**Plastic cable drag chain for machine tool axes**

**Who needs it and why**
- Builders of machine tool axes. Cables and hoses must follow a carriage to and fro without trailing, kinking or twisting.
- Fitters need to add or change one line without threading it through from the end.

**What it must do**
- Bend one way only, and carry its own upper run.
- Open anywhere along its length, from the inner or outer radius, with a flat screwdriver.
- Let a worn section be changed with hand tools.

**Targets**
- Stroke: 1,100 mm, with the frame end bolted within 100 mm of mid-stroke.
- Clear space for lines: at least 45 mm wide and 25 mm high.
- Lines bent no tighter than 45 mm radius on the middle of that space.
- Outside: at most 50 mm high and 80 mm wide. Folded over in use: at most 170 mm high.
- Mass: at most 1.4 kg, empty.
- Sag of the filled upper run when new: at most 10 mm.

**Loads and duty**
- Lines weigh 2 kg/m.
- Carriage pull of 150 N, which may fall on one side only.
- A snagged line tugs outward with 50 N at any point.
- 4 million strokes, without grease.
- −20 to 80 °C, oil mist and chips.

**Must bolt to**
- Existing machine mounts, M5 at 4 N·m, in two rows 63 mm apart across the chain.
- Top or bottom face: two bolts per row, 10.5 and 28.5 mm from the end.
- End face: two bolts per row, 17 mm apart about mid-height.

**Making**
- 30,000 lengths a year.
- We are a plastics moulder. A new mould holds about 0.05 mm on a face before it is tuned.
- The chain is put together by hand: no joint along it may need more than a 40 N push.

**Design reasoning**

**What the brief comes down to**

The chain sees four loads:
- the 150 N pull, taken by one side wall alone
- the sag moment of the filled upper run
- the 50 N tug on whatever closes the cable space
- the clamping force of the M5 bolts.

**1. Open links, with a bar on each face**

A corrugated conduit is simpler, but it cannot carry its own upper run. A one-piece link with a lid opens on one face only. I build each link from two side plates and two crossbars, and any bar comes off. The end brackets carry bars too, so 22 bodies need 44 bars.

**2. The bolt rows set the width**

The rows lie 31.5 mm either side of the middle. An M5 washer has a 5 mm radius, so the pocket floor lies 5.1 mm from the bolt axis. With a 1.4 mm floor, the inside face comes at 25 mm, which gives a space 50 mm wide. Inside height is 30 mm. With bars 7.2 mm high, the plates are 45 mm high.

**3. Stepped plates keep the wall flush**

Alternating inner and outer plates would need only straight pieces, but the inside width would change at every link. That means two lengths of bar, and steps for the cables to rub on. I step each plate instead. Its outer ear laps the next plate's inner ear within a 9 mm wall, each ear 4.35 mm thick with 0.3 mm between them. The price is a left and a right mould, because both walls must bend the same way.

**4. Pitch, swing and number of links**

- Pitch: the ears have a 22.5 mm radius and 0.4 mm of running gap. Just below a pitch of 45.8 mm (2 × 22.9), the gaps in the two layers would line up and open a slit through the wall. I take 46.4 mm.
- Swing: 50° a joint. The middle of a link then lies 23.2 / tan 25° = 49.8 mm from the bend's centre, and the folded chain is about 153 mm high. A swing of 40° makes it about 179 mm high, which is too much. At 60° the radius falls to 40 mm, which is too tight.
- Links: half the stroke is 550 mm and the bend takes 166 mm. Twenty links make 928 mm, which leaves 106 mm straight at each end. With the frame end 100 mm off centre, 56 mm remains. I keep one whole link straight beside each bracket as a reserve, and nineteen links would leave only 33 mm.

**5. The journal pulls, the pin only holds**

A snap stud moulded on the ear would save a piece, but it would have to be springy and carry the pull at once. I separate the two jobs.

- A 12 mm hollow journal on the inner ear runs in a 12.3 mm socket. Contact is about 2.35 mm high, so 150 N gives 150 / (12 × 2.35) = 5.3 MPa.
- A split pin goes through the journal and keeps the ears together. The pull passes between ears about 4.65 mm apart, so it pries on the pin with about 150 × 4.65 / 22.5 = 31 N.
- The pin's barbs catch by 0.45 mm a side. Their backs slope 10°, so a punch from the cable space drives the pin out and a worn plate can be changed.
- The pin's head lies nominally 0.2 mm below a raised pad, so the pad does most of the rubbing.

**6. Stops that hold up the upper run**

The filled chain weighs 1.2 / 1.05 + 2 = 3.1 kg/m, or 31 N/m. The longest upper run is 706 mm. As a beam on two supports it sees 31 × 0.706² / 8 = 1.9 N·m. I rate each joint at 3 N·m, about one and a half times that.

A single lug in each wall would also push sideways on the journal. Three lugs, evenly spaced, give a pure couple. Each takes 1.5 N·m / (3 × 14.25 mm) = 35 N, about 3 MPa on its face. The lugs run in blind pockets, closed to the cable space and to the outside.

Each joint stops 0.05° short of straight. Over the longest run that is an arch of about 1 mm, for the weight to press level.

**7. Bars that snap on and lever off**

Screws would mean at least 88 of them a length, and a slow job for the fitter. Each bar end has two jaws that spread over a tapered ledge on the plate and close under square shoulders, with a catch of about 0.5 mm a side. Slits in the bar let its sides twist. A key on the ledge stands in a window of the bar and fixes the distance between the walls. Ramps beside the plates' keys let a screwdriver in.

**8. Materials**

- Plates and brackets: PA6-GF30, stiff enough for stops and journals. Steel plates 1.5 mm thick in this outline would weigh 43 g each, or 1.7 kg for forty, which already breaks the mass limit.
- Crossbars: unfilled PA6, because the jaws must stretch.
- Pins: acetal, which springs back and runs dry.
- Bushes: cold-heading steel C10C, zinc plated. They carry the bolt clamp so that the nylon does not creep.

**Making the pieces**

- **Plates** (600,000 of each hand a year): injection moulded, drawn along the pin axis. Draft is 0.5° on journal and ledges and 1° on most other faces. Blind holes core out the thick places, and one slide forms the keys and side cores. The gate sits on a flat in the rim, so its stub stays out of the running gap.
- **Brackets** (30,000 of each of four): injection moulded, with three slides for the bush holes and keys.
- **Crossbars** (1,320,000): injection moulded, drawn square to the cable face. A slide at each end forms the hollow over the lips.
- **Pins** (1,260,000): injection moulded. The slot is 1.7 to 2 mm wide, which leaves a sturdy steel blade in the mould.
- **Bushes** (720,000): cold headed from wire, pierced, knurled and plated.
- **Bought in:** no catalogue parts ship with the chain. The M5 bolts belong to the machine.

A stop face 0.05 mm out turns a joint by 0.2°, four times the camber. The stop inserts must therefore be matched in the mould, against the arch of a finished length.

**Putting a length together**

1. Condition the nylon in humid air, so that the snaps do not crack.
2. Press six bushes into each bracket from inside its pocket.
3. Start at the moving bracket. Lay each plate's outer ear over the inner ear before it and push in a pin. End with the fixed bracket.
4. Build the other wall likewise.
5. Stand the two walls side by side and snap on the bars, one face and then the other.
6. Roll the chain through its bend and check every latch.

**Check against the brief**

- Clear space 45 × 25 mm: met, 50 × 30 mm.
- Outside 50 × 80 mm: met, 45 mm high and 72 mm over the brackets.
- Folded height 170 mm: met, about 153 mm, plus a few millimetres at most for camber and play.
- Line radius 45 mm: met, 49.8 mm at the tightest place on the middle line.
- Stroke 1,100 mm, 100 mm off centre: met, with at least one link straight at each end.
- Mass 1.4 kg: met, 1.2 kg.
- Mounting pattern: met on all three faces. The pocket is too tight for a socket, so nuts and bolt heads in it need an open spanner.
- Opens on both radii: to be tested with a screwdriver. Every link has a bar on each face. At a bracket, the machine's mount may cover one bar. The wider keys there leave a blade only 1.3 mm a side and hardly any ramp, so they must be narrowed if it cannot lift the bar.
- Worn section changed with hand tools: to be tested. The bars lever off, but the punch has to work from inside a space 50 mm wide, against an estimated 60 to 90 N.
- One-way bending: met once the stops are tuned, as each joint swings from 0.05° to 50°.
- Sag 10 mm: to be tested, since it rests on the tuned stops.
- Pull of 150 N: to be tested. Stress at the journal is low, but the pull pries on the pin with about 31 N, against the 60 to 90 N that drives it out. How far its legs creep at 80 °C has to be worked out.
- Tug of 50 N: to be tested. I estimate that a bar opens at about 240 N.
- Hand push 40 N: to be tested. I estimate 20 to 30 N with conditioned bars, but about 70 N for a bar end that is still dry, which is over the limit, so only conditioned bars may go to the bench. The bushes need a press, before the chain is put together.
- M5 at 4 N·m: not met yet. The bush tip sees about 330 MPa, and cold-drawn C10C yields at about 300 MPa, so the bush needs a stronger steel or a thicker wall before release.
- −20 to 80 °C, oil mist and chips: to be tested, above all the snaps in the cold. The joints are not sealed.
- 4 million strokes without grease: to be tested. Stop wear is the weak spot: 0.1 mm turns each joint by 0.4°, and the longest run then drops by about 9 mm. The journals slide too, about 10 mm a stroke or 42 km in all, nylon on nylon. Their wear must be estimated before the moulds are ordered.

design.py (build123d, millimetres) builds the pieces and their assembly, and ends with product, the parts list, where each made piece names the folder of its shop programs. Its other words: bodies: what moves as one, the first standing still; joins: how the copies of a body hold; joints: a tree, each at 0 in the pose drawn; after: joints that move first; holds_by: the pair that keeps a setting, or hand, or load; stops: copies that meet at the end of a range; order: each copy with the way it comes from, and how far; show: about six seconds of the product at work; stands: false if it is held, hung or bolted down; mounted: what a wall, door or bench holds; part_of: the larger machine; carries: the load of its use; yearly: how many are made in a year; spec: the ratings, loads, sizes and flows of such a product.

FILE: design.py
"""Openable cable drag chain, 30 x 50 inside, bend radius 55: twenty links between two pairs of end brackets."""
from math import asin, degrees, radians, tan

from build123d import *


# Chain
LINKS = 20
PITCH = 46.4
HEIGHT = 45
INSIDE_H, INSIDE_W = 30, 50
BEND_R = 55
SWING = round(2 * degrees(asin(PITCH / 2 / BEND_R)))
CAMBER = 0.05  # each pivot stops short of straight, so that the free run arches and comes level when filled
# The bend at each pin, from the fixed end
BENDS = [*[CAMBER] * 5, 1, 1, 48, 50, 47, 17.5, 2, CAMBER, 1, 47, 50, 47, 48, CAMBER, 3, 3]
DRAFT, RIB_DRAFT = 1, 0.5
EDGE_R, HOLLOW_R, ROOT_R = 0.4, 0.7, 0.3
PLAY, SNAP_PLAY, SWING_GAP = 0.3, 0.1, 0.4

# Side plates: x along the chain, y toward the centre of the bend, z outward from the middle of the wall
HALF_WALL = 4.5
EAR_R = HEIGHT / 2
LAP_R = EAR_R + SWING_GAP
HORN_X, HORN_R = 15, 1.5
PAD_D, PAD_H = 34, 0.5
RECESS_AT, RECESS_L, RECESS_W, RECESS_DEPTH = (28, -18.5), 11.5, 4.5, 1.5
NOTCH_W, NOTCH_DEPTH, NOTCH_ANGLE = 6, 1.5, 225
DIMPLE_D, DIMPLE_DEPTH, DIMPLES_AT = 3, 0.2, ((0, -13.5), (9.5, 13))  # where the ejectors bear
GATE_FLAT = 0.5  # keeps the gate's stub out of the running gap

# Pivot and stops
JOURNAL_D, BORE_D = 12, 7.2
MOUTH_D, MOUTH_LEAD = 13.2, 45  # the socket's lead-in
SEAT_D, SEAT_DEPTH = 8.6, 1.7  # room for the pin's barbs, depth
SHOULDER_Z = SEAT_DEPTH - HALF_WALL
LUGS, LUG_ANGLE, LUG_RADII, LUG_H = 3, 20, (10, 18.5), 2.4
LUG_FOOT, EAR_HOLLOW = LUG_ANGLE + 6, 1.8

# Pin
HEAD_D, HEAD_SEAT_D, HEAD_H, HEAD_SUNK = 15, 15.4, 1.6, 0.2
HEAD_Z = HALF_WALL + PAD_H - HEAD_SUNK - HEAD_H
HEAD_SEAT_Z = HEAD_Z - PLAY / 2
SHANK_D = BORE_D - 2 * SNAP_PLAY
BARB_D, BARB_LAND, TIP_D = 8.1, 0.3, 6.9
BARB_BACK = 10  # slope behind each barb, over which a punch drives the pin out
BARB_Z = SHOULDER_Z - SNAP_PLAY
CREST_Z = BARB_Z - (BARB_D - SHANK_D) / 2 * tan(radians(BARB_BACK))
SLOT_W = 2
LEG_FLATS, COLLAR_H = (4.7, 4.3), 1  # across the legs at root and collar

# Crossbar: x along the chain, y across it, z outward from the face that the cables touch
BAR_L, BAR_H, DECK_T = INSIDE_W - 2 * PLAY, 7.2, 1.5
DECK_W, SKIRT_W, SKIRT_H = 16.5, 19, 4.8
DECK_R, SKIRT_R = 0.8, 1.5
BAR_PARTING = 3.8
FLARE_W, FLARE_Y, FLARE_R = 25, 19, 5
TIP_Y, TIP_DROP, END_W = (22, 23.8), 0.8, 16
WINDOW_W, WINDOW_L, WINDOW_Y = 10.6, 5.5, 17.25
SLIT_W, SLIT_FROM, TONGUE_Y = 2.5, 6, 11
SLITS_OVER = 13.6
JAW_Y, JAW_GAP, LIP_T, LIP_R = 19.5, 9, 1.5, 0.6
FLARE_HOLE_D, FLARE_HOLES_APART = 2.2, (15.5, 44.4)
POCKET_H, BAR_WEB = BAR_H - DECK_T - PLAY, 1.5

# Ledges that carry the crossbars: a bar's jaws spread over the tapered head, close under it and pinch the neck
LEDGE_L, LEDGE_SUNK = 11.5, 0.5
LEDGE_Y = (INSIDE_H / 2 + LEDGE_SUNK, INSIDE_H / 2 + BAR_H - DECK_T)
CATCH, PINCH, LEDGE_LAND, LEDGE_LEAD = 0.5, 0.05, 0.6, 10
NECK_W = JAW_GAP + PINCH
LEDGE_W = NECK_W + 2 * CATCH
GUSSET_L, GUSSET_PITCH, GUSSET_TAPER = 4.5, 3.5, 3
KEY_W, BRACKET_KEY_W, KEY_H = 5, 8, 1.4
KEY_FROM = INSIDE_W / 2 - WINDOW_Y - WINDOW_L / 2 + PLAY / 2
KEY_L = WINDOW_L - PLAY
CORE_W, CORE_H, CORE_Y, CORE_FLOOR = 6.6, 2.6, 17.9, 3
SIDE_CORE_D, SIDE_CORE_END = 2.6, (21, 13, -1.8)

# End brackets, x measured from the pin
BRACKET_L, BRACKET_T, CORNER_R = 60, 11, 1
FRAME_Z = BRACKET_T - HALF_WALL
FRAME_T, POCKET_FROM = 4.4, 24.5
FLOOR_T = 1.4  # clears an ISO 7089 M5 washer and the corners of an ISO 4032 nut
FIXED, MOVING = -1, 1  # the way in which each block lies from its pin
RAMP = {FIXED: (18, 20), MOVING: (19, 23)}
BRACKET_CORE_W = 3.6
GROOVE_R, GROOVE_ARC, GROOVE_W = 21.4, 76, 2.4
GROOVE_FLOOR = {FIXED: 2.8, MOVING: -EAR_HOLLOW}
BOLT_END, BOLT_PITCH, BOLT_ACROSS = 10.5, 18, 63  # M5 bolts at 4 N m, through the top, bottom or end face
END_BOLT_PITCH = 17
WALL_Z = INSIDE_W / 2 + HALF_WALL
BOLT_Z = BOLT_ACROSS / 2 - WALL_Z

# Bush: its bore is the clearance hole for an M5 bolt (ISO 273 fine, 5.3 H12)
BUSH_BORE, BUSH_HOLE_D, FLANGE_D, FLANGE_T, FLANGE_R = 5.3, 6.7, 8.6, 0.7, 0.2
BUSH_D = BUSH_HOLE_D + 0.05  # knurled and pressed in from the pocket
BUSH_TIP_D, BUSH_LEAD = 6.6, 0.4
BUSH_L = FRAME_T + (FRAME_Z - BOLT_Z + FLANGE_D / 2) * tan(radians(RIB_DRAFT))


def drafted(outline, start, end, angle=DRAFT, rim=0):
    """The outline drawn from one height to another, narrowing on the way, with its far rim rounded."""
    with BuildPart() as prism:
        with BuildSketch(Plane.XY.offset(start)):
            add(outline)
        extrude(amount=end - start)
        draft(prism.faces().sort_by(Axis.Z)[1:-1], Plane((0, 0, start), z_dir=(0, 0, end - start)), angle)
        if rim:
            fillet(prism.edges().group_by(Axis.Z)[-1 if end > start else 0], rim)
    return prism.part


def disc(diameter, x=0):
    return Face(Wire.make_circle(diameter / 2, Plane((x, 0, 0))))


def lap(pin_x):
    """The room in which two ears overlap and swing."""
    with BuildSketch() as room:
        with Locations((pin_x, 0)):
            Circle(LAP_R)
            Rectangle(2 * HORN_X, 2 * HEIGHT)
    return room.sketch


def lapped(outline, pin_x, way):
    """The outline cut back round the neighbour's ear at pin_x; what lies toward `way` stays, with two horns."""
    with BuildSketch() as leaf:
        add(outline)
        add(lap(pin_x), mode=Mode.SUBTRACT)
        fillet([v for v in leaf.vertices() if abs(v.X - pin_x - way * HORN_X) < 0.01], HORN_R)
    return leaf.sketch


def sector(start, arc, grow=0):
    """A ring sector about the pin, for a stop lug or its pocket."""
    r0, r1 = LUG_RADII[0] - grow, LUG_RADII[1] + grow
    with BuildSketch() as outline:
        with BuildLine():
            inner, outer = CenterArc((0, 0), r0, start, arc), CenterArc((0, 0), r1, start, arc)
            Line(inner @ 0, outer @ 0)
            Line(inner @ 1, outer @ 1)
        make_face()
        fillet(outline.vertices(), HOLLOW_R)
    return outline.sketch


def rim_cut(angle, depth, width, face_z):
    """A shallow notch or flat in the rim of the ear at the origin."""
    with BuildSketch() as notch:
        with PolarLocations(EAR_R, 1, angle):
            RectangleRounded(2 * depth, width, EDGE_R)
    return drafted(notch.sketch, face_z, 0)


def inner_leaf(outline):
    """Inner half of the wall. Its ear, at the origin, carries the journal and the stop lugs."""
    with BuildPart() as leaf:
        add(drafted(outline, 0, -HALF_WALL, rim=EDGE_R))
        extrude(lap(0), -PLAY / 2, mode=Mode.SUBTRACT)
        with PolarLocations(0, LUGS):
            add(drafted(sector(180 - LUG_ANGLE / 2, LUG_ANGLE), -PLAY / 2, LUG_H, rim=EDGE_R))
        add(drafted(disc(JOURNAL_D), -PLAY / 2, HEAD_Z, RIB_DRAFT, EDGE_R))
        lap_face = leaf.faces().filter_by(Plane.XY).sort_by(Axis.Z)[1]
        fillet(lap_face.inner_wires().edges(), ROOT_R)
        with PolarLocations(0, LUGS):  # hollows between the lugs keep the wall even
            add(drafted(sector(180 + LUG_FOOT / 2, 360 / LUGS - LUG_FOOT), 0, -EAR_HOLLOW), mode=Mode.SUBTRACT)
        add(drafted(disc(BORE_D), SHOULDER_Z, HEAD_Z, -RIB_DRAFT), mode=Mode.SUBTRACT)
        add(drafted(disc(SEAT_D), -HALF_WALL, SHOULDER_Z), mode=Mode.SUBTRACT)
        add(rim_cut(NOTCH_ANGLE, NOTCH_DEPTH, NOTCH_W, -HALF_WALL), mode=Mode.SUBTRACT)
        add(rim_cut(180, GATE_FLAT, EAR_R, -HALF_WALL), mode=Mode.SUBTRACT)
        with BuildSketch(Plane.XY.offset(-HALF_WALL)):
            with Locations(*DIMPLES_AT):
                Circle(DIMPLE_D / 2)
        extrude(amount=DIMPLE_DEPTH, mode=Mode.SUBTRACT)
    return leaf.part


def outer_leaf(body, pin_x):
    """Outer half of the wall. Its ear has the rubbing pad, the socket and the blind stop pockets."""
    pocket = sector(180 - LUG_ANGLE / 2 + CAMBER, LUG_ANGLE + SWING - CAMBER, grow=SWING_GAP)
    with BuildPart() as leaf:
        add(body)
        extrude(lap(pin_x), PLAY / 2, mode=Mode.SUBTRACT)
        add(drafted(disc(PAD_D, pin_x), HALF_WALL, HALF_WALL + PAD_H))
        add(drafted(disc(HEAD_SEAT_D, pin_x), HALF_WALL + PAD_H, HEAD_SEAT_Z), mode=Mode.SUBTRACT)
        add(drafted(disc(JOURNAL_D + PLAY, pin_x), -PLAY / 2, HEAD_Z, RIB_DRAFT), mode=Mode.SUBTRACT)
        add(drafted(disc(MOUTH_D, pin_x), 0, LUG_H, MOUTH_LEAD), mode=Mode.SUBTRACT)
        with Locations((pin_x, 0)), PolarLocations(0, LUGS):
            add(drafted(pocket, -PLAY / 2, LUG_H + PLAY), mode=Mode.SUBTRACT)
    return leaf.part


def ledge_head(play=0):
    """Section of a ledge's head: square shoulders for the bar's lips, and flanks that lead them in."""
    shoulder, land = INSIDE_H / 2 + LIP_T + SNAP_PLAY, LEDGE_W / 2 + play
    top = land - (LEDGE_Y[1] - shoulder - LEDGE_LAND) * tan(radians(LEDGE_LEAD))
    flank = [(land, shoulder - play), (land, shoulder + LEDGE_LAND), (top, LEDGE_Y[1])]
    with BuildSketch() as head:
        Polygon(*flank, *[(-x, y) for x, y in reversed(flank)], align=None)
    return head.sketch


def ledges(x, key_w):
    """Both ledges of a plate. Each has a key that stands in a bar's window, between two ramps for a screwdriver."""
    with BuildSketch() as neck:
        with Locations((0, sum(LEDGE_Y) / 2)):
            Rectangle(NECK_W, LEDGE_Y[1] - LEDGE_Y[0])
        chamfer(neck.vertices().group_by(Axis.Y)[-1], (NECK_W - key_w) / 2 - SNAP_PLAY)
        fillet(neck.vertices().group_by(Axis.Y)[0], EDGE_R)
    with BuildSketch() as key:
        with Locations((0, LEDGE_Y[1])):
            RectangleRounded(key_w, 2 * KEY_H, EDGE_R)
    with BuildPart() as pair:
        add(drafted(neck.sketch, -HALF_WALL, -HALF_WALL - LEDGE_L, RIB_DRAFT))
        add(drafted(ledge_head(), -HALF_WALL, JAW_Y - WALL_Z, RIB_DRAFT))
        add(drafted(key.sketch, -HALF_WALL - KEY_FROM, -HALF_WALL - KEY_FROM - KEY_L, RIB_DRAFT))
        with Locations((0, LEDGE_Y[0])), GridLocations(GUSSET_PITCH, 0, 2, 1):
            add(drafted(disc(2 * LEDGE_SUNK), -HALF_WALL, -HALF_WALL - GUSSET_L, GUSSET_TAPER))
        mirror(about=Plane.XZ)
    return Pos(x, 0, 0) * pair.part


def corings(way, width, face_z):
    """Blind holes from the ledges' tips, inside the crossbars, into the thick of the wall behind them."""
    with BuildSketch() as section:
        with Locations((way * (PITCH - CORE_W + width) / 2, CORE_Y)):
            SlotOverall(width, CORE_H)
    with BuildPart() as pair:
        add(drafted(section.sketch, -HALF_WALL - LEDGE_L, face_z - CORE_FLOOR, RIB_DRAFT))
        mirror(about=Plane.XZ)
    return pair.part


def side_cores(length):
    """Two blind holes along the chain, from under the outer ear into the thick of the wall."""
    with BuildPart() as pair:
        with BuildSketch(Plane(SIDE_CORE_END, z_dir=(1, 0, 0))):
            Circle(SIDE_CORE_D / 2)
        extrude(amount=length)
        mirror(about=Plane.XZ)
    return pair.part


def make_right_plate():
    with BuildSketch() as outline:
        SlotCenterPoint((PITCH / 2, 0), (PITCH, 0), HEIGHT)
    with BuildSketch() as recess:
        with Locations(RECESS_AT):
            RectangleRounded(RECESS_L, RECESS_W, HOLLOW_R)
    with BuildPart() as plate:
        add(inner_leaf(lapped(outline.sketch, PITCH, -1)))
        add(outer_leaf(drafted(lapped(outline.sketch, 0, 1), 0, HALF_WALL, rim=EDGE_R), PITCH))
        add(ledges(PITCH / 2, KEY_W))
        add(corings(1, CORE_W, HALF_WALL), mode=Mode.SUBTRACT)
        add(side_cores(EAR_R), mode=Mode.SUBTRACT)
        add(drafted(recess.sketch, HALF_WALL, HALF_WALL - RECESS_DEPTH), mode=Mode.SUBTRACT)
    return plate.part


def make_left_plate():
    return make_right_plate().mirror(Plane.XZ)


def bolt_faces(way):
    """Where the six bushes of a bracket end, each with z pointing out of the block."""
    sides = [Plane((way * (BRACKET_L - BOLT_END - k * BOLT_PITCH), s * EAR_R, BOLT_Z), z_dir=(0, s, 0))
             for s in (1, -1) for k in (0, 1)]
    return sides + [Plane((way * BRACKET_L, s * END_BOLT_PITCH / 2, BOLT_Z), z_dir=(way, 0, 0)) for s in (1, -1)]


def bracket_pocket(way):
    """The room for bolt heads and nuts, open to the outside."""
    with BuildSketch() as pocket:
        with Locations((way * (POCKET_FROM + BRACKET_L - FRAME_T) / 2, 0)):
            RectangleRounded(BRACKET_L - FRAME_T - POCKET_FROM, HEIGHT - 2 * FRAME_T, HOLLOW_R)
    return drafted(pocket.sketch, FRAME_Z, FLOOR_T - HALF_WALL, RIB_DRAFT)


def root_groove(way):
    """Cores out the thick root of a bracket's ear, from its hidden face."""
    with BuildSketch() as groove:
        with BuildLine(mode=Mode.PRIVATE):
            arc = CenterArc((0, 0), GROOVE_R, (180 if way == FIXED else 0) - GROOVE_ARC / 2, GROOVE_ARC)
        SlotArc(arc.edge(), GROOVE_W)
    return drafted(groove.sketch, 0, GROOVE_FLOOR[way])


def bracket(way):
    """A pocketed block on an outer ear (fixed end) or on an inner ear (moving end)."""
    with BuildSketch() as outline:
        Circle(EAR_R)
        with Locations((way * BRACKET_L / 2, 0)):
            Rectangle(BRACKET_L, HEIGHT)
        fillet([v for v in outline.vertices() if abs(v.X) > PITCH], CORNER_R)
    whole, cut_back = outline.sketch, lapped(outline.sketch, 0, way)
    with BuildPart() as outer:
        add(drafted(whole if way == FIXED else cut_back, 0, FRAME_Z, rim=EDGE_R))
        with BuildSketch(Plane.XZ):  # the frame ramps down to the thickness of the links
            with BuildLine():
                Polyline((-way * PITCH, HALF_WALL), (way * RAMP[way][0], HALF_WALL), (way * RAMP[way][1], FRAME_Z),
                         (-way * PITCH, FRAME_Z), close=True)
            make_face()
        extrude(amount=HEIGHT, both=True, mode=Mode.SUBTRACT)
    with BuildPart() as block:
        add(outer_leaf(outer.part, 0) if way == FIXED else outer.part)
        add(drafted(cut_back, 0, -HALF_WALL, rim=EDGE_R) if way == FIXED else inner_leaf(whole))
        add(ledges(way * PITCH / 2, BRACKET_KEY_W))
        add(corings(way, BRACKET_CORE_W, FRAME_Z), mode=Mode.SUBTRACT)
        add(bracket_pocket(way), mode=Mode.SUBTRACT)
        add(root_groove(way), mode=Mode.SUBTRACT)
        if way == FIXED:
            add(rim_cut(0, GATE_FLAT, EAR_R, HALF_WALL), mode=Mode.SUBTRACT)
        with Locations(*bolt_faces(way)):
            Hole(BUSH_HOLE_D / 2, FRAME_T + 1)
    return block.part


def make_right_fixed_bracket():
    return bracket(FIXED)


def make_left_fixed_bracket():
    return make_right_fixed_bracket().mirror(Plane.XZ)


def make_right_moving_bracket():
    return bracket(MOVING)


def make_left_moving_bracket():
    return make_right_moving_bracket().mirror(Plane.XZ)


def bar_tier(width, height, radius):
    """One tier of the crossbar, from its parting line to a height, with flared ends and rounded long edges."""
    side = [(width / 2, FLARE_Y), (FLARE_W / 2, TIP_Y[0]), (FLARE_W / 2, TIP_Y[1]), (END_W / 2, BAR_L / 2)]
    side = [(x, -y) for x, y in reversed(side)] + side
    with BuildSketch() as outline:
        Polygon(*side, *[(-x, -y) for x, y in side], align=None)
        fillet(outline.vertices().filter_by_position(Axis.Y, -FLARE_Y, FLARE_Y), FLARE_R)
    with BuildPart() as tier:
        add(drafted(outline.sketch, BAR_PARTING, height))
        rim = tier.edges().group_by(Axis.Z)[-1 if height > BAR_PARTING else 0]
        fillet(rim.filter_by_position(Axis.Y, -TIP_Y[0], TIP_Y[0]), radius)
    return tier.part


def bar_tunnel():
    """The seat of a ledge's head. It runs on to the middle web, and cores the bar out between its two closed faces."""
    wall = Plane((0, INSIDE_W / 2, -INSIDE_H / 2), x_dir=(1, 0, 0), z_dir=(0, -1, 0))
    return wall * drafted(ledge_head(SNAP_PLAY), 0, (INSIDE_W - BAR_WEB) / 2, RIB_DRAFT)


def bar_pocket():
    """The opening in the cable face that a ledge fills, with the two slits that let the jaws spring."""
    with BuildSketch() as pocket:
        with Locations((0, TONGUE_Y)):
            Rectangle(JAW_GAP, INSIDE_W / 2, align=(Align.CENTER, Align.MIN))
            Rectangle(SLITS_OVER, JAW_Y - TONGUE_Y, align=(Align.CENTER, Align.MIN))
        with Locations((0, SLIT_FROM)), GridLocations(SLITS_OVER - SLIT_W, 0, 2, 1):
            Rectangle(SLIT_W, JAW_Y - SLIT_FROM, align=(Align.CENTER, Align.MIN))
        fillet(pocket.vertices(), CORNER_R)
    return drafted(pocket.sketch, 0, POCKET_H)


def flare_holes():
    """Four blind holes in the cable face, which core out the jaws."""
    return [place * drafted(disc(FLARE_HOLE_D), 0, POCKET_H) for place in GridLocations(*FLARE_HOLES_APART, 2, 2)]


def bar_window():
    return Pos(0, WINDOW_Y, 0) * drafted(Face(Wire.make_rect(WINDOW_W, WINDOW_L)), BAR_H, POCKET_H)


def make_crossbar():
    with BuildPart() as bar:
        add(bar_tier(DECK_W, BAR_H, DECK_R))
        add(bar_tier(SKIRT_W, SKIRT_H, DECK_R))
        add(bar_tier(SKIRT_W, 0, SKIRT_R))
        with BuildSketch(Plane.XZ):  # the flared tips slope away
            Polygon((DECK_W / 2, BAR_H), (FLARE_W / 2, BAR_H - TIP_DROP), (FLARE_W / 2, BAR_H), align=None)
            mirror(about=Plane.YZ)
        extrude(amount=BAR_L, both=True, mode=Mode.SUBTRACT)
        with PolarLocations(0, 2):
            add(bar_pocket(), mode=Mode.SUBTRACT)
        rims = bar.edges().group_by(Axis.Z)[0].filter_by_position(Axis.X, -SLITS_OVER / 2 - PLAY, SLITS_OVER / 2 + PLAY)
        fillet(rims.filter_by_position(Axis.Y, -TIP_Y[1], TIP_Y[1]), LIP_R)
        add(flare_holes(), mode=Mode.SUBTRACT)
        fillet(bar.faces().sort_by(Axis.Z)[0].inner_wires().edges(), EDGE_R)
        with PolarLocations(0, 2):
            add(bar_tunnel(), mode=Mode.SUBTRACT)
            add(bar_window(), mode=Mode.SUBTRACT)
    return bar.part


def make_pin():
    with BuildPart() as pin:
        with BuildSketch(Plane.XZ) as section:
            Polygon((0, -HALF_WALL), (TIP_D / 2, -HALF_WALL), (BARB_D / 2, BARB_Z - BARB_LAND), (BARB_D / 2, CREST_Z),
                    (SHANK_D / 2, BARB_Z), (SHANK_D / 2, HEAD_Z), (HEAD_D / 2, HEAD_Z), (HEAD_D / 2, HEAD_Z + HEAD_H),
                    (0, HEAD_Z + HEAD_H), align=None)
            fillet(section.vertices().group_by(Axis.X)[-1].sort_by(Axis.Y)[-1], EDGE_R)
        revolve(axis=Axis.Z)
        with BuildSketch(Plane.YZ) as cuts:  # a slot parts two legs, and flats thin them to tapered springs
            Polygon((LEG_FLATS[0] / 2, HEAD_Z), (LEG_FLATS[1] / 2, BARB_Z + COLLAR_H), (SEAT_D / 2, BARB_Z + COLLAR_H),
                    (SEAT_D / 2, HEAD_Z), align=None)
            mirror(about=Plane.YZ)
            with Locations((0, HEAD_Z)):
                Trapezoid(SLOT_W, 2 * HALF_WALL, 90 - DRAFT, align=(Align.CENTER, Align.MAX))
            fillet(cuts.vertices(), HOLLOW_R)
        extrude(amount=BARB_D, both=True, mode=Mode.SUBTRACT)
        with BuildSketch(Plane.XY.offset(BARB_Z)):  # the barbs fade toward the slot: squeezed, they are round
            Circle(SEAT_D / 2)
            SlotOverall(BARB_D, SHANK_D, rotation=90, mode=Mode.SUBTRACT)
        extrude(amount=-SEAT_DEPTH, mode=Mode.SUBTRACT)
    return pin.part


def make_bush():
    with BuildPart() as bush:
        with BuildSketch(Plane.XZ) as section:
            Polygon((BUSH_BORE / 2, -FLANGE_T), (FLANGE_D / 2, -FLANGE_T), (FLANGE_D / 2, 0), (BUSH_D / 2, 0),
                    (BUSH_D / 2, BUSH_L - BUSH_LEAD), (BUSH_TIP_D / 2, BUSH_L), (BUSH_BORE / 2, BUSH_L), align=None)
            fillet(section.vertices().group_by(Axis.Y)[0], FLANGE_R)
        revolve(axis=Axis.Z)
    return bush.part


# One frame for each body: the fixed end, the links and the moving end, each at its first pin
FRAMES = [Plane((0, 0, EAR_R), x_dir=(0, 1, 0), z_dir=(1, 0, 0)).location]
for k, bend in enumerate(BENDS):
    FRAMES.append(FRAMES[-1] * Pos(PITCH if k else 0, 0, 0) * Rot(0, 0, bend))
RIGHT, LEFT = Pos(0, 0, WALL_Z), Rot(180, 0, 0) * Pos(0, 0, WALL_Z)
BAR_PLACES = [frame * Pos(PITCH / 2 if k else -PITCH / 2, 0, 0) * Rot(turn, 0, 0) * Pos(0, 0, INSIDE_H / 2)
              for k, frame in enumerate(FRAMES) for turn in (-90, 90)]
BUSH_PLACES = [frame * side * face.offset(-BUSH_L).location
               for frame, way in ((FRAMES[0], FIXED), (FRAMES[-1], MOVING))
               for side in (RIGHT, LEFT) for face in bolt_faces(way)]

if __name__ == "__main__":
    right_plate, left_plate = make_right_plate(), make_left_plate()
    crossbar, pin, bush = make_crossbar(), make_pin(), make_bush()
    assembly = Compound(children=[
        FRAMES[0] * RIGHT * make_right_fixed_bracket(),  # Right fixed bracket-1
        FRAMES[0] * LEFT * make_left_fixed_bracket(),  # Left fixed bracket-1
        *[frame * RIGHT * right_plate for frame in FRAMES[1:-1]],  # Right plate
        *[frame * LEFT * left_plate for frame in FRAMES[1:-1]],  # Left plate
        FRAMES[-1] * RIGHT * make_right_moving_bracket(),  # Right moving bracket-1
        FRAMES[-1] * LEFT * make_left_moving_bracket(),  # Left moving bracket-1
        *[frame * side * pin for frame in FRAMES[1:] for side in (RIGHT, LEFT)],  # Pin
        *[place * crossbar for place in BAR_PLACES],  # Crossbar
        *[place * bush for place in BUSH_PLACES],  # Bush
    ])

HANDS, OUTSIDE = ("Right", "Left"), (Vector(1, 0, 0), Vector(-1, 0, 0))
ARCH = (12, 16)  # the pins at which the middle of the chain is joined to its two ends
REAR_BEND_END = 10
START = 7.2  # where the working bend starts
LIFTED = [CAMBER] * 7 + [40, SWING, 15, CAMBER]
PIVOTS = range(1, LINKS + 2)
BODIES = ["fixed end", *[f"link {k}" for k in range(1, LINKS + 1)], "moving end"]
WALLS = [[f"{hand} {name}" for hand in HANDS]
         for name in ("fixed bracket-1", *[f"plate-{k}" for k in range(1, LINKS + 1)], "moving bracket-1")]
BARS = [[f"Crossbar-{2 * k + 1}", f"Crossbar-{2 * k + 2}"] for k in range(LINKS + 2)]
PINS = [[], *[[f"Pin-{2 * k - 1}", f"Pin-{2 * k}"] for k in PIVOTS]]
BUSHES = {wall: [f"Bush-{6 * k + n}" for n in range(1, 7)] for k, wall in enumerate(WALLS[0] + WALLS[-1])}
UP = {f"{name}-{k}": place.z_axis.direction
      for name, places in (("Crossbar", BAR_PLACES), ("Bush", BUSH_PLACES)) for k, place in enumerate(places, 1)}


def pinned(hand, k):
    return {"put": [PINS[k][hand]], "from": OUTSIDE[hand], "travel": 15}


def strand(hand, first, last):
    """A length of one side wall: each outer ear goes over the inner ear before it and is pinned."""
    steps = []
    for k in range(last, first - 1, -1):
        wall = WALLS[k][hand]
        if wall in BUSHES:  # a bracket's bushes are pressed in first
            bushes = [{"put": [name], "path": [UP[name] * -6, OUTSIDE[hand] * 15]} for name in BUSHES[wall]]
            steps.append({"group": f"bushed {wall}", "steps": [{"put": [wall]}, *bushes]})
            wall = f"@bushed {wall}"
        steps.append({"put": [wall], "from": OUTSIDE[hand], "travel": 30})
        if k < last:
            steps.append(pinned(hand, k + 1))
    return steps


def barred(first, last):
    return [{"put": [bar], "from": UP[bar], "travel": 15} for bars in BARS[first:last + 1] for bar in bars]


def arch(hand):
    """The strand between the two finished ends is swung in, under one ear and over the other."""
    start, end = ((FRAMES[k] * (RIGHT, LEFT)[hand]).position for k in ARCH)
    name = f"{HANDS[hand]} arch"
    turn = {"at": (start + end) / 2, "axis": (end - start).cross(OUTSIDE[hand]).normalized(), "angle": 7}
    return [{"group": name, "steps": strand(hand, ARCH[0], ARCH[1] - 1)},
            {"put": [f"@{name}"], "turn": turn, "from": [0, 0, 1], "travel": 100}, *[pinned(hand, k) for k in ARCH]]


def unrolled(k):
    first = REAR_BEND_END + 1 if BENDS[k - 1] > SWING / 2 else 1
    return {f"pivot {n}": CAMBER - BENDS[n - 1] for n in PIVOTS if n >= first and n != k and BENDS[n - 1] > CAMBER}


def move_to(bends, seconds):
    return {"move": {f"pivot {k}": bends[k - 1] - BENDS[k - 1] for k in PIVOTS}, "seconds": seconds, "steady": True}


def running(start):
    """The bends of the working chain, whose half circle begins `start` pitches from the fixed end."""
    end = start + (180 - CAMBER * len(PIVOTS)) / (SWING - CAMBER)
    return [CAMBER + (SWING - CAMBER) * max(0, min(k, end) - max(k - 1, start)) for k in PIVOTS]


def moulded(name, material, finish="#2e2d31 plastic"):
    return {"folder": name.lower().replace(" ", "_"), "material": material, "finish": finish}


product = {
    "name": "Cable drag chain 30 x 50, R55",
    "yearly": 30000,
    "pieces": {
        **{f"{hand} {name}": moulded(f"{hand} {name}", "PA6-GF30")
           for name in ("plate", "fixed bracket", "moving bracket") for hand in HANDS},
        "Crossbar": moulded("Crossbar", "PA6"),
        "Pin": moulded("Pin", "acetal (POM)", "#f5dc0a plastic"),
        "Bush": {"folder": "bush", "material": "cold-heading steel C10C", "finish": "zinc steel"},
    },
    "bodies": {body: WALLS[k] + BARS[k] + PINS[k] + [name for wall in WALLS[k] for name in BUSHES.get(wall, [])]
               for k, body in enumerate(BODIES)},
    "joins": [
        *[[bar, wall, "snap"] for bars, walls in zip(BARS, WALLS) for bar in bars for wall in walls],
        *[[name, wall, "snap"] for k in PIVOTS for name, wall in zip(PINS[k], WALLS[k])],
        *[[name, wall, "press"] for wall, names in BUSHES.items() for name in names],
    ],
    "joints": [{"name": f"pivot {k}", "type": "hinge", "on": BODIES[k - 1], "moves": BODIES[k],
                "at": FRAMES[k].position, "axis": [1, 0, 0], "range": [CAMBER - BENDS[k - 1], SWING - BENDS[k - 1]],
                "after": unrolled(k), "holds_by": "load"} for k in PIVOTS],
    "stops": [{"joint": f"pivot {k}", "at": end - BENDS[k - 1], "between": [WALLS[k][0], WALLS[k - 1][0]]}
              for k in PIVOTS for end in (CAMBER, SWING)],
    "order": [
        *strand(0, 0, ARCH[0] - 1), *strand(1, 0, ARCH[0] - 1), *barred(0, ARCH[0] - 2),
        {"group": "tail",
         "steps": strand(0, ARCH[1], LINKS + 1) + strand(1, ARCH[1], LINKS + 1) + barred(ARCH[1], LINKS + 1)},
        {"put": ["@tail"], "from": OUTSIDE[0], "travel": 90},
        *arch(0), *arch(1), *barred(ARCH[0] - 1, ARCH[1] - 1),
    ],
    "show": [
        move_to(LIFTED + BENDS[len(LIFTED):], 0.8),
        move_to(LIFTED + [CAMBER] * LINKS, 1.1),
        move_to(running(START), 0.6),
        *[move_to(running(START + n / 2), 0.15) for n in (*range(1, 13), *range(11, -1, -1))],
    ],
    "carries": [{"on": [bars[0] for bars in BARS[11:15]], "newtons": 20}],  # all its cables, on four bars
    "spec": {
        "size": [INSIDE_W + 2 * BRACKET_T, None, None],
        "grams": 1200,
        "mates": [[wall, f"holes {apart}"] for wall in BUSHES for apart in (BOLT_PITCH, END_BOLT_PITCH)],
        "loads": [{"on": WALLS[-1][0], "newtons": 150, "way": [0, 1, 0]},  # carriage's pull, on one wall
                  {"on": BARS[15][0], "newtons": 50, "way": UP[BARS[15][0]]},  # a tugged cable, on a bar in the bend
                  {"joint": "pivot 13", "newton_metres": 3}],
    },
    "part_of": "machine tool axis",
    "stands": False,
    "mounted": WALLS[0],  # in use the moving brackets are bolted to the carriage too
}
